**Hand-over after customer visit: 1U patch panel for 24 keystone modules, sold empty**

The customer equips offices and small data rooms. Their fitters terminate network, fibre and audio cables on snap-in modules, clip these in from the rear and plug patch cords in at the front. They want an empty 19-inch panel with a cable support behind it, 30,000 a year, at no more than €8 ex works.

**Must fit**
- Rack: IEC 60297, 1U. Width 482.6 mm, M6 holes 465.1 x 31.75 mm apart, under 450 mm wide behind the ears. Panels sit directly above and below, at 44.45 mm pitch.
- Modules: bodies up to 18.5 mm wide, all 24 in one row. They catch in openings of 14.9 x 19.2 mm with edges 1.5 mm thick. The nose is 14.5 x 16 mm, reaches about 10 mm ahead of the module's shoulders and sweeps 16.8 mm above the lower catching edge as it swings in. Noses should end about flush with the panel's face.
- Modules reach 30 mm behind their catch; fingers need another 10 mm.
- Cable ties 2.5 mm wide; an earth lead with an M3 ring terminal.

**Must do**
- Hold each cable behind its own port: 25 N for all 24, and a 40 N tug on any one, rearward or sideways, without lasting set.
- Take a 40 N plug push at any port without lasting set.
- Earth shielded modules and all metal parts: 0.1 ohm or less to the earth lead.
- Stay within 105 mm depth, because cabinets are shallow. In the shallowest the cable support is left off, so it must come off with a screwdriver.
- Weigh under 0.8 kg empty; one person holds it while starting the rack screws.
- Black face, with room for printed port numbers.

Use is indoors and dry. Modules and whole panels get changed on live sites, panels from the front.

The designer's answer:

**What the rack and the modules leave open**

Twenty-four bodies of 18.5 mm fill 444 mm of the 450 mm behind the ears. The pitch is therefore 18.5 mm. At 18.7 mm the row alone would take 448.6 mm, and a 1.5 mm side wall at each end would bring it to 451.6 mm. Anything beside the row has to be thin sheet.

Between two panels there is 44.45 - 43.7 = 0.75 mm, so no screw head may stand proud.

I add margin to the customer's loads and size for a 50 N plug push, 30 N of cable and a 50 N tug.

**Two skins, 10 mm deep**

The modules catch about 10 mm behind their noses, yet the noses must end flush. Three layouts can do that:

- A moulded panel with the catches built in does not conduct. Each shielded module would need an extra metal contact.
- One sheet, stepped back by 10 mm over the whole row, needs a black face and bare metal at 24 catches on the same piece. That means masking every opening. It also leaves no surface beside the noses for the numbers.
- Two sheets, a black front plate and a bare-metal jack frame behind it, each get the finish they need.

I take the third. Both are shallow channels: the front plate opens to the rear, and the frame opens to the front and nests between its flanges. The frame's web has its rear side 10 mm behind the face, where the shoulders bear.

**Steel, one thickness**

The catch wants a 1.5 mm edge, so the frame is 1.5 mm sheet. The front plate and cable shelf use the same coil. If all three were 2 mm, the 0.67 kg panel would grow to 0.67 x 2 / 1.5 = 0.89 kg, over the limit.

The material is cold-rolled DC01, typically yielding at about 200 MPa, though EN 10130 lets a designer count on only 140 MPa. Stainless steel would save the frame's plating, but costs more per kilogram, and the €8 aim speaks for plain steel.

**Holding a module against the plug**

The frame's openings are 14.9 x 19.2 mm, with 3.6 mm bars between them. Below the openings a rail 10.5 mm high runs into the folded flange. Screws hold it every 131 mm.

If one rail takes the whole push midway between screws, the moment is 50 x 131 / 4 = 1,640 N·mm. The angle section has a modulus of about 20 mm³, which gives 80 MPa. The same rail without its flange has 4 mm³ and would reach 410 MPa, so the flange is needed. The bars tie the two rails together against twisting, which this sum leaves out.

The end ports are worse off. The lower flange stops at x = ±203 mm to make room for the cable support, and a flat rail 7.3 mm high remains. A push at the last port acts 9.75 mm further out: 50 x 9.75 / 2.7 gives about 180 MPa if the bars take nothing. That is close to the typical yield, and the brief's 40 N still gives 144 MPa, over the 140 MPa I can count on. Before release the bars' share has to be worked out, or the frame needs a steel with a higher guaranteed yield. Either way the end ports have to be tested.

The front window is 14.9 x 17.7 mm. Its top is 17.2 mm above the frame's lower catching edge, 0.4 mm clear of the swinging nose. It also steadies the nose when a cord is pulled sideways.

**Screws that stay flush**

Four M2.5 countersunk screws from above and four from below join frame and plate. Their heads are 1.5 mm high, as deep as the plate. The clearance hole is 3.5 mm, so the countersink leaves a 0.5 mm land.

The frame is 40.3 mm high between flanges 40.7 mm apart. That is 0.2 mm a side bare and about 0.14 mm once the plate is coated. The screws draw this gap shut.

**A cable support that comes off**

Arms folded from the front plate could not be removed. A removable wire rod is light, but ties slide along it under a sideways tug. I choose a sheet shelf with one tie window behind each port. Each window leaves a T-shaped tongue: the tie goes round a neck 3.5 mm long, and the 7 mm wide head stops it from slipping off rearward.

Shelf, web and both arms are one blank. Separate arms would add joints and screws. The web's front side is 48.5 mm behind the frame, which leaves room for module and fingers. The shelf ends 92 mm behind the face.

**Hooks above, feet below**

The cables try to tip the shelf down at the rear, so each arm pulls rearward at the top and presses forward and down at the bottom. Feet at both places would need eight screws. Instead, the top of each arm hooks into a notch in the upper flange, and only the folded foot below is screwed, with two screws.

The cables act about 67 mm behind the flange's rear edge, and the tug about 11 mm above the feet. Over 41 mm of height, the cables put 30 x 67 / 41 / 2 = 25 N on each hook. A tug at an end port adds nearly all of 50 x 11 / 41 = 13 N to the nearer one, which makes 38 N. The hook's neck is 2.58 x 1.5 mm. With a lever of 2.45 mm, 38 x 2.45 / 1.66 gives about 56 MPa.

The hook's nose stands in the bend relief beside the ear, which keeps the arm from spreading. The two screws in each foot, 10 mm apart, keep the arm from swivelling. A bead runs from each arm round the corner into the web as a gusset.

**The earth path**

Powder insulates, so the frame is bright nickel plated and the modules' metal bodies press on it directly. A tapped M3 hole above the bar between ports 1 and 2 takes the earth lead. A drawn collar lengthens its thread from 1.5 to 2.8 mm.

The screws have serrated heads that bite into seats kept free of powder, and so bond the front plate to the frame. The shelf's threads are masked too, and its screws bond it to the plate.

**Dies for 30,000 a year**

Each panel has 72 windows and openings. Cutting them one by one by laser and folding on a press brake would repeat that work on every panel, so dedicated dies suit this volume.

- **Front plate:** progressive die, then black powder coat. The countersinks come within 0.25 mm of the fold, so they are drilled in a jig after folding.
- **Jack frame:** progressive die, screw threads in a jig, then nickel.
- **Cable shelf:** a progressive die cuts the blank and folds the feet, a forming die does the rest, then threads and black powder. The forming stroke is tilted by 4 degrees so that the punch passes over the feet. The arms' lower edges and the beads follow that angle.

The M2.5 x 4 screws are bought, twelve of one type. The earth screw and lead and the 24 ties are also bought and lie loose in the box.

**Putting it together**

1. Slide the frame into the front plate from behind.
2. Drive four screws from above and four from below.
3. Offer the shelf with its rear edge raised about 12 degrees, and lift its hooks into the notches.
4. Swing it down, so that the feet slide onto the lower flange. Nothing has to spring.
5. Drive its four screws from below.

**Check against the brief**

| Target | Verdict |
|---|---|
| Rack fit, 1U | met: 482.6 x 43.7 mm, holes 465.1 x 31.75 mm, 448.5 mm behind the ears before coating |
| 24 modules, 18.5 mm wide | met, but the widest stand side by side without a gap |
| Noses about flush | met: shoulders bear 10 mm behind the face |
| 40 mm behind the catch | met: 48.5 mm, and 47.3 mm at the beads |
| 2.5 mm ties, M3 earth lead | met: necks 3.5 mm long, tapped M3 hole |
| Depth under 105 mm | met: 92 mm |
| Mass under 0.8 kg | met: 0.67 kg |
| Plug push 40 N | to be tested; at 50 N, 80 MPa between screws and up to about 180 MPa at the end ports, where the rail's strength is still open |
| Cables 25 N, tug 40 N | to be tested; sideways, not shown until the foot's fold is strengthened |
| Earth 0.1 ohm | to be tested on a shielded module, frame, plate and shelf |
| Support removable | met: four screws, one screwdriver, but with the panel drawn out if a neighbour covers the screws |
| Panel changed from the front | met: four rack screws, then straight out, given slack in the cables and the earth lead |
| Black face with room for numbers | met: 11.7 mm of flat face above the windows |
| Indoors and dry | met: powder, nickel and zinc cover the steel, except at masked seats and threads, which dry air spares |
| €8 | not costed, so dies, steel, finishes and bought parts have to be priced first; served by plain steel, one coil thickness, one type of assembly screw, a one-piece shelf and dedicated dies |

**Weak spots, the first still open**

- A sideways tug is the shelf's worst load. I estimate first yield at the foot's fold near 50 N, and collapse at about 150 N. With 140 MPa steel, yield would begin at 50 x 140 / 200 = 35 N, below the 40 N asked. The foot needs a longer fold, or the shelf a stronger steel.
- A 50 N press on the middle of the rear edge bends it by an estimated 3 mm.
- With a neighbour directly below, the panel must be drawn out before the shelf can be unscrewed.
- The M2.5 threads have only 3.3 turns, so the driver's torque must be limited.

design.py (build123d, millimetres) builds the pieces and their assembly, and ends with product, the parts list, where each made piece names the folder of its shop programs. Its other words: order: each copy with the way it comes from, and how far; stands: false if it is held, hung or bolted down; mounted: what a wall, door or bench holds; carries: the load of its use; yearly: how many are made in a year; spec: the ratings, loads, sizes and flows of such a product; turn: leaves its place by turning; tools: tool points with their payload.

FILE: design.py
"""1U keystone patch panel, 24 ports, unloaded, with a removable cable shelf.

In the pieces' own axes x runs along the ports, y rearward from the face, and z up.
"""
from build123d import *


# Sheet, the same for all three pressings
SHEET = 1.5
BEND_IN = 1
BEND_OUT = BEND_IN + SHEET
PUNCH_R = 0.75                          # corners of the trimmed outlines; catching edges stay square
POWDER = 0.06                           # on the front plate and the shelf
SEATED = 2 * POWDER                     # between bare faces whose coats bear on each other
PLAY = 0.2                              # a side, round the plated frame
SLACK = 0.5                             # opposite a seated face: two coats and the dies' scatter

# Rack face: EIA-310 / IEC 60297, 19 inch, 1U, for M6 screws
WIDTH, HEIGHT = 482.6, 43.7
RACK_HOLES = (465.1, 31.75)
RACK_SLOT = (11, 7)
EAR_R = 2

# Keystone holes, 14.9 x 19.2, for modules with a face of 14.5 x 16 and a body up to 18.5 wide
PORTS, PORT_PITCH = 24, 18.5
PORT_W, PORT_R = 14.9, 0.5
CATCH_H = 19.2                          # in the frame: a module's rib and latch catch on its edges
WINDOW_H = 17.7                         # in the face: a module's nose sweeps 16.8 above the frame's sill as it swings in
WINDOW_Z = (WINDOW_H - CATCH_H) / 2 - SLACK

# Front plate
PANEL_DEPTH = 10
FOLD_L = 445
FLANGE_R = 2.5
NOTCH_Y = 4.7                           # rear wall of the notches; the arms hook into the upper two
RELIEF_W, RELIEF_DEPTH = 2, 5           # bend relief beside each ear; the upper two hold the hooks' noses

# Jack frame
FRAME_L = FOLD_L
FRAME_H = HEIGHT - 2 * (SHEET + PLAY)
FRAME_DEPTH = PANEL_DEPTH - BEND_OUT    # its flanges end at the front plate's folds
SOLE_L = 406                            # its lower flange, which leaves room for the arms' feet
EARTH_D = 3                             # ISO metric M3, for the earth lead's ring terminal
EARTH_AT = ((1 - PORTS / 2) * PORT_PITCH, 13.8)     # above the web between ports 1 and 2
COLLAR_H = 1.3                          # drawn collar that lengthens the earth thread

# Screws of frame and shelf: ISO 7046 M2.5
SCREWS, SCREW_PITCH, SCREW_Y = 4, 131, 5.5
SCREW_D, SCREW_LEAD = 2.5, 0.45
SCREW_L = 4                             # runs through the 3.3 turns of thread in frame or foot
HEAD_D, HEAD_H = 4.7, 1.5
RECESS_D, RECESS_W, RECESS_DEPTH = 2.9, 0.6, 1.5
SINK_D = SCREW_D + 2 * HEAD_H           # ISO 15065 countersink
CLEAR_D = 3.5                           # wide, so that the countersink leaves a land
SCREW_XS = [(i - (SCREWS - 1) / 2) * SCREW_PITCH for i in range(SCREWS)]
FOOT_XS = [-218, -208, 208, 218]        # two in each foot of the shelf, which keep the arm from swivelling

# Cable shelf
DEPTH = 92
ARM_X = (FOLD_L + RELIEF_W + SHEET) / 2     # outer face of an arm, which stands in line with the reliefs
ARM_BOTTOM, ARM_TOP = 0.7, 40.5         # at the web; and under the upper flange, where the arm needs room to tip
HEEL = (17, 3.7)                        # the lower edge falls from here to the web, along the die's stroke
FALL = 4                                # that stroke's angle, which the beads follow
CREST, SLOPE_R = (16, 42), 3            # where the arm's sloping upper edge begins
CORNER_Z = 14                           # its height at the web
FORK_Y, FORK_H = 9, 22                  # the gap between an arm's two prongs
PRONG_Y = SHEET + SLACK                 # the upper prong's shoulder, which the face stops when the shelf is lifted
HOOK_Y = NOTCH_Y - SEATED               # rear edge of the hook, which bears on its notch with its whole thickness
NOSE_Y, NOSE_H = 0.2, 1.7               # the hook's nose, which the ear keeps from spreading
FOOT_Y, FOOT_Z = (BEND_OUT + PLAY, 13), SHEET + SEATED      # the foot, folded inward onto the lower flange
FOOT_X, TOE_Y = 204.5, 8.5              # its tip, and the rear edge there
WEB_Y = 60                              # rear face of the web
SHELF_Z, SHELF_L, SHELF_R = 13, 442, 5
FOLD_Z = SHELF_Z - BEND_OUT             # where the web turns into the shelf
WEB_TOP = FOLD_Z - PUNCH_R              # in the relief between the shelf and an arm
TIE_W, TIE_L, TIE_Y = 12.5, 12, 75.5    # tie windows, and their front edge
TONGUE_NECK, TONGUE_HEAD, TIE_R = (3.5, 3.5), (7, 3.5), 0.8
BEAD_Z, BEAD_R, BEAD_H = 5.2, 1.8, 1.2  # a round bead runs from each arm through the corner into the web
BEAD_Y, BEAD_X = 44, 217                # its ends


def mirrored(half):
    """All corners of a symmetric outline, from those on its +x side."""
    return half + [(-x, *rest) for x, *rest in reversed(half)]


def rounded(corners):
    """A face from its corners, (x, y) or (x, y, radius)."""
    with BuildSketch() as outline:
        Polygon(*[corner[:2] for corner in corners], align=None)
        for x, y, radius in (corner for corner in corners if len(corner) == 3):
            fillet(outline.vertices().sort_by_distance((x, y, 0))[0], radius)
    return outline.sketch


def channel(width, depth):
    """Section of a folded channel: its back at x = depth, its open side at x = 0."""
    with BuildSketch() as section:
        RectangleRounded(2 * depth, width, BEND_OUT)
        RectangleRounded(2 * (depth - SHEET), width - 2 * SHEET, BEND_IN, mode=Mode.SUBTRACT)
        split(bisect_by=Plane.YZ)
    return section.sketch


def fold():
    """Section of a right-angled fold about the origin, from -x round to +y."""
    with BuildSketch() as section:
        Circle(BEND_OUT)
        Circle(BEND_IN, mode=Mode.SUBTRACT)
        Rectangle(BEND_OUT, BEND_OUT, align=(Align.MAX, Align.MIN), mode=Mode.INTERSECT)
    return section.sketch


def beads(radius):
    """Two rods with round ends along the middle lines of the beads, which lie just outside the sheet."""
    x, y = ARM_X + BEAD_R - BEAD_H, BEAD_R - BEAD_H
    ends = (x, BEAD_Y - WEB_Y), (BEAD_X, y)
    with BuildPart() as rods:
        with BuildLine():
            FilletPolyline(ends[0], (x, y), ends[1], radius=BEAD_R + BEND_OUT)
        with BuildSketch(Plane(ends[0], z_dir=(0, 1, 0))):
            Circle(radius)
        sweep()
        for end, turn in zip(ends, ((90, 0, 0), (0, -90, 0))):
            with Locations(Location(end, turn)):
                Sphere(radius, arc_size1=0, align=(Align.CENTER, Align.CENTER, Align.MIN))
        mirror(about=Plane.YZ)
    return Pos(0, WEB_Y, BEAD_Z) * Rot(-FALL, 0, 0) * rods.part


# The screws' heads, from the middle of the face: four on top; underneath, four for the frame and four for the shelf
FRAME_SCREWS = [Rot(0, turn, 0) * Pos(x, SCREW_Y, HEIGHT / 2) for turn in (0, 180) for x in SCREW_XS]
SHELF_SCREWS = [Rot(0, 180, 0) * Pos(x, SCREW_Y, HEIGHT / 2) for x in FOOT_XS]

# Half of a flange of the front plate (x, y): behind the notch it reaches right across the arm
FLANGE = [(FOLD_L / 2, BEND_OUT), (FOLD_L / 2, NOTCH_Y), (ARM_X, NOTCH_Y), (ARM_X, PANEL_DEPTH, FLANGE_R)]

# An arm (y, z): from its crest round the hook and the upper prong; the lower prong; the relief behind the foot
FORK_TOP, FORK_BOTTOM = (HEIGHT + FORK_H) / 2, (HEIGHT - FORK_H) / 2
ANKLE_Z = FOOT_Z + BEND_OUT             # where the foot's fold begins
ARM_UPPER = [(*CREST, SLOPE_R), (PANEL_DEPTH + BEND_IN, ARM_TOP, SLOPE_R),
             (HOOK_Y, ARM_TOP, PUNCH_R), (HOOK_Y, HEIGHT), (NOSE_Y, HEIGHT, PUNCH_R), (NOSE_Y, HEIGHT - NOSE_H, PUNCH_R),
             (PRONG_Y, HEIGHT - NOSE_H - SLACK, PUNCH_R), (PRONG_Y, FORK_TOP, PUNCH_R), (FORK_Y, FORK_TOP, PUNCH_R)]
ARM_LOWER = [(FORK_Y, FORK_BOTTOM, PUNCH_R), (FOOT_Y[0], FORK_BOTTOM, PUNCH_R)]
ARM_HEEL = [(y, ANKLE_Z + BEND_IN, PUNCH_R) for y in (FOOT_Y[1], FOOT_Y[1] + RELIEF_W)] + [(*HEEL, PUNCH_R)]

# A tie window (x, y) round its T-shaped tongue, from the tongue's root
(NECK_W, NECK_L), (TEE_W, TEE_L) = TONGUE_NECK, TONGUE_HEAD
TIE = mirrored([(x, y, TIE_R) for x, y in [(TEE_W / 2, NECK_L + TEE_L), (TEE_W / 2, NECK_L), (NECK_W / 2, NECK_L),
                                           (NECK_W / 2, 0), (TIE_W / 2, 0), (TIE_W / 2, TIE_L)]])


def make_front_plate():
    """Face with ears and two flanges. Origin in the middle of the face."""
    with BuildPart() as plate:
        # folds and flanges
        with BuildSketch(Plane.YZ):
            with Locations((BEND_OUT, HEIGHT / 2 - BEND_OUT)):
                add(fold())
        extrude(amount=FOLD_L / 2, both=True)
        with BuildSketch(Plane.XY.offset(HEIGHT / 2)):
            add(rounded(mirrored(FLANGE)))
        extrude(amount=-SHEET)
        mirror(about=Plane.XY)
        # face and ears
        with BuildSketch(Plane.XZ):
            RectangleRounded(WIDTH, HEIGHT, EAR_R)
            with GridLocations(0, HEIGHT, 1, 2):
                Rectangle(FOLD_L, 2 * BEND_OUT, mode=Mode.SUBTRACT)
            with GridLocations(FOLD_L + RELIEF_W, HEIGHT, 2, 2):
                RectangleRounded(RELIEF_W, 2 * RELIEF_DEPTH, PUNCH_R, mode=Mode.SUBTRACT)
            with GridLocations(*RACK_HOLES, 2, 2):
                SlotOverall(*RACK_SLOT, mode=Mode.SUBTRACT)
            with Locations((0, WINDOW_Z)), GridLocations(PORT_PITCH, 0, PORTS, 1):
                RectangleRounded(PORT_W, WINDOW_H, PORT_R, mode=Mode.SUBTRACT)
        extrude(amount=-SHEET)
        with Locations(FRAME_SCREWS + SHELF_SCREWS):
            CounterSinkHole(CLEAR_D / 2, SINK_D / 2, SHEET, counter_sink_angle=90)
    return plate.part


def make_jack_frame():
    """Plated channel that the modules latch into. Origin as for the front plate."""
    web = Plane.XZ.offset(SHEET - PANEL_DEPTH)      # the web's front side
    with BuildPart() as frame:
        with BuildSketch(Plane.YZ):
            with Locations((PANEL_DEPTH - FRAME_DEPTH, 0)):
                add(channel(FRAME_H, FRAME_DEPTH))
        extrude(amount=FRAME_L / 2, both=True)
        # the lower corners are cut away over the arms' feet
        with BuildSketch(Plane.XZ):
            with Locations((0, -FRAME_H / 2)), GridLocations(FRAME_L, 0, 2, 1):
                RectangleRounded(FRAME_L - SOLE_L, 2 * (BEND_OUT + PUNCH_R), PUNCH_R)
        extrude(amount=-PANEL_DEPTH, mode=Mode.SUBTRACT)
        # earth collar
        with BuildSketch(web):
            with Locations(EARTH_AT):
                Circle((EARTH_D + SHEET) / 2)
        extrude(amount=COLLAR_H)
        # keystone holes and threads
        with BuildSketch(web):
            with GridLocations(PORT_PITCH, 0, PORTS, 1):
                RectangleRounded(PORT_W, CATCH_H, PORT_R)
            with Locations(EARTH_AT):
                Circle(EARTH_D / 2)
        extrude(amount=SHEET, both=True, mode=Mode.SUBTRACT)
        with Locations(FRAME_SCREWS):
            Hole(SCREW_D / 2, SCREW_L)
    return frame.part


def make_cable_shelf():
    """Feet, arms, web and shelf, folded from one blank. Origin at the middle of the face's lower edge."""
    ridges, grooves = beads(BEAD_R + SHEET), beads(BEAD_R)
    with BuildPart() as shelf:
        # web and arms: a channel from above, with a bead pressed inward round each corner, trimmed to the arm's outline
        with BuildSketch():
            RectangleRounded(2 * (ARM_X - SHEET), 2 * (WEB_Y - SHEET), BEND_IN)
        extrude(amount=HEIGHT)
        add(ridges, mode=Mode.INTERSECT)
        with BuildSketch():
            add(channel(2 * ARM_X, WEB_Y), rotation=90)
        extrude(amount=HEIGHT)
        add(grooves, mode=Mode.SUBTRACT)
        with BuildSketch(Plane.YZ):
            add(rounded([(WEB_Y, CORNER_Z), *ARM_UPPER, *ARM_LOWER, (FOOT_Y[0], ANKLE_Z), (FOOT_Y[1], ANKLE_Z),
                         *ARM_HEEL, (WEB_Y, ARM_BOTTOM)]))
        extrude(amount=ARM_X, both=True, mode=Mode.INTERSECT)
        # feet
        with BuildSketch(Plane.XZ.offset(-FOOT_Y[0])):
            with Locations((ARM_X - BEND_OUT, ANKLE_Z)):
                add(fold(), rotation=180)
            mirror(about=Plane.YZ)
        extrude(amount=FOOT_Y[0] - FOOT_Y[1])
        with BuildSketch(Plane.XY.offset(FOOT_Z)):
            add(rounded([(ARM_X - BEND_OUT, FOOT_Y[1]), (FOOT_X, TOE_Y, PUNCH_R),
                         (FOOT_X, FOOT_Y[0], PUNCH_R), (ARM_X - BEND_OUT, FOOT_Y[0])]))
            mirror(about=Plane.YZ)
            with Locations([(x, SCREW_Y) for x in FOOT_XS]):
                Circle(SCREW_D / 2, mode=Mode.SUBTRACT)
        extrude(amount=SHEET)
        # the web ends at the shelf's fold, with a relief beside each arm
        with BuildSketch(Plane.XZ):
            add(rounded(mirrored([(SHELF_L / 2, FOLD_Z), (SHELF_L / 2, WEB_TOP, PUNCH_R),
                                  (ARM_X - SHEET, WEB_TOP, PUNCH_R), (ARM_X - SHEET, HEIGHT)])))
        extrude(amount=-WEB_Y, mode=Mode.SUBTRACT)
        # shelf, with a tie point behind each port
        with BuildSketch(Plane.YZ):
            with Locations((WEB_Y + BEND_IN, FOLD_Z)):
                add(fold())
        extrude(amount=SHELF_L / 2, both=True)
        with BuildSketch(Plane.XY.offset(SHELF_Z)):
            add(rounded(mirrored([(SHELF_L / 2, WEB_Y + BEND_IN), (SHELF_L / 2, DEPTH, SHELF_R)])))
            with Locations((0, TIE_Y)), GridLocations(PORT_PITCH, 0, PORTS, 1):
                add(rounded(TIE), mode=Mode.SUBTRACT)
        extrude(amount=-SHEET)
    return shelf.part


def make_frame_screw():
    """Countersunk screw with a cross recess. Origin on top of the head."""
    with BuildPart() as screw:
        with BuildSketch(Plane.XZ):
            Polygon((0, 0), (0, -SCREW_L), (SCREW_D / 2, -SCREW_L), (SCREW_D / 2, -HEAD_H),
                    (HEAD_D / 2, (HEAD_D - SINK_D) / 2), (HEAD_D / 2, 0), align=None)
        revolve(axis=Axis.Z)
        for plane in (Plane.XZ, Plane.YZ):
            with BuildSketch(plane):
                Polygon(*mirrored([(RECESS_W / 2, -RECESS_DEPTH), (RECESS_D / 2, 0)]), align=None)
            extrude(amount=RECESS_W / 2, both=True, mode=Mode.SUBTRACT)
    return screw.part


if __name__ == "__main__":
    floor = Rot(0, 0, 90)               # the face looks toward +x
    middle = floor * Pos(0, 0, HEIGHT / 2)
    screw = make_frame_screw()
    assembly = Compound(children=[
        middle * make_front_plate(),  # Front plate-1
        middle * make_jack_frame(),  # Jack frame-1
        floor * make_cable_shelf(),  # Cable shelf-1
        *[middle * place * screw for place in FRAME_SCREWS + SHELF_SCREWS],  # Frame screw
    ])

FRONT, REAR = [1, 0, 0], [-1, 0, 0]
SCREW_NAMES = [f"Frame screw-{i + 1}" for i in range(len(FRAME_SCREWS + SHELF_SCREWS))]

product = {
    "name": "1U 24-port keystone patch panel",
    "yearly": 30000,
    # the earth lead, its screw and 24 cable ties lie loose in the box and are left out
    "pieces": {
        "Front plate": {"folder": "front_plate", "material": "steel DC01", "finish": "black paint"},
        "Jack frame": {"folder": "jack_frame", "material": "steel DC01", "finish": "nickel"},
        "Cable shelf": {"folder": "cable_shelf", "material": "steel DC01", "finish": "black paint"},
        # serrated heads bond plate and shelf to the earthed frame; the teeth are left off
        "Frame screw": {"bought": "countersunk cross-recess screw ISO 7046 M2.5x4, serrated, black zinc plated",
                        "material": "steel", "finish": "blackened steel", "grams": 0.2,
                        "threads": [{"male": True, "d": SCREW_D, "pitch": SCREW_LEAD,
                                     "from": [0, 0, -HEAD_H], "to": [0, 0, -SCREW_L]}]},
    },
    "order": [
        {"put": ["Front plate-1"]},
        {"put": ["Jack frame-1"], "from": REAR, "travel": 20},
        {"put": SCREW_NAMES[:SCREWS], "from": [0, 0, 1], "travel": 10},
        {"put": SCREW_NAMES[SCREWS:2 * SCREWS], "from": [0, 0, -1], "travel": 10},
        # with its rear edge raised, the shelf is hooked up into the notches; it swings down, and its feet slide home
        {"put": ["Cable shelf-1"], "path": [[0, 0, -1.7], [-20, 0, 0]],
         "turn": {"at": [-NOTCH_Y, 0, HEIGHT - SHEET], "axis": [0, 1, 0], "angle": 11.5}},
        {"put": SCREW_NAMES[2 * SCREWS:], "from": [0, 0, -1], "travel": 10},
    ],
    "stands": False,
    "mounted": ["Front plate-1"],                               # by its ears, with the rack's four M6 screws
    "carries": [{"on": ["Cable shelf-1"], "newtons": 30}],      # 24 tied cables
    "spec": {
        "size": [DEPTH, WIDTH, HEIGHT],
        "grams": 670,
        "mates": [["Front plate-1", "rack 19 1U"], ["Jack frame-1", "keystone hole"], ["Jack frame-1", "M3"]],
        "swap": {"pull": FRONT, "grip": "Front plate-1", "tools": True},
        "loads": [{"on": "Jack frame-1", "newtons": 50, "way": REAR,        # a plug pushed into a middle port
                   "at": [SHEET - PANEL_DEPTH, PORT_PITCH / 2, (HEIGHT - CATCH_H) / 2]},
                  *[{"on": "Cable shelf-1", "newtons": 50, "way": way,      # a tug on a tied cable, rearward or to the rack's side
                     "at": [-TIE_Y, PORT_PITCH / 2, SHELF_Z]} for way in (REAR, [0, 1, 0])]],
    },
}
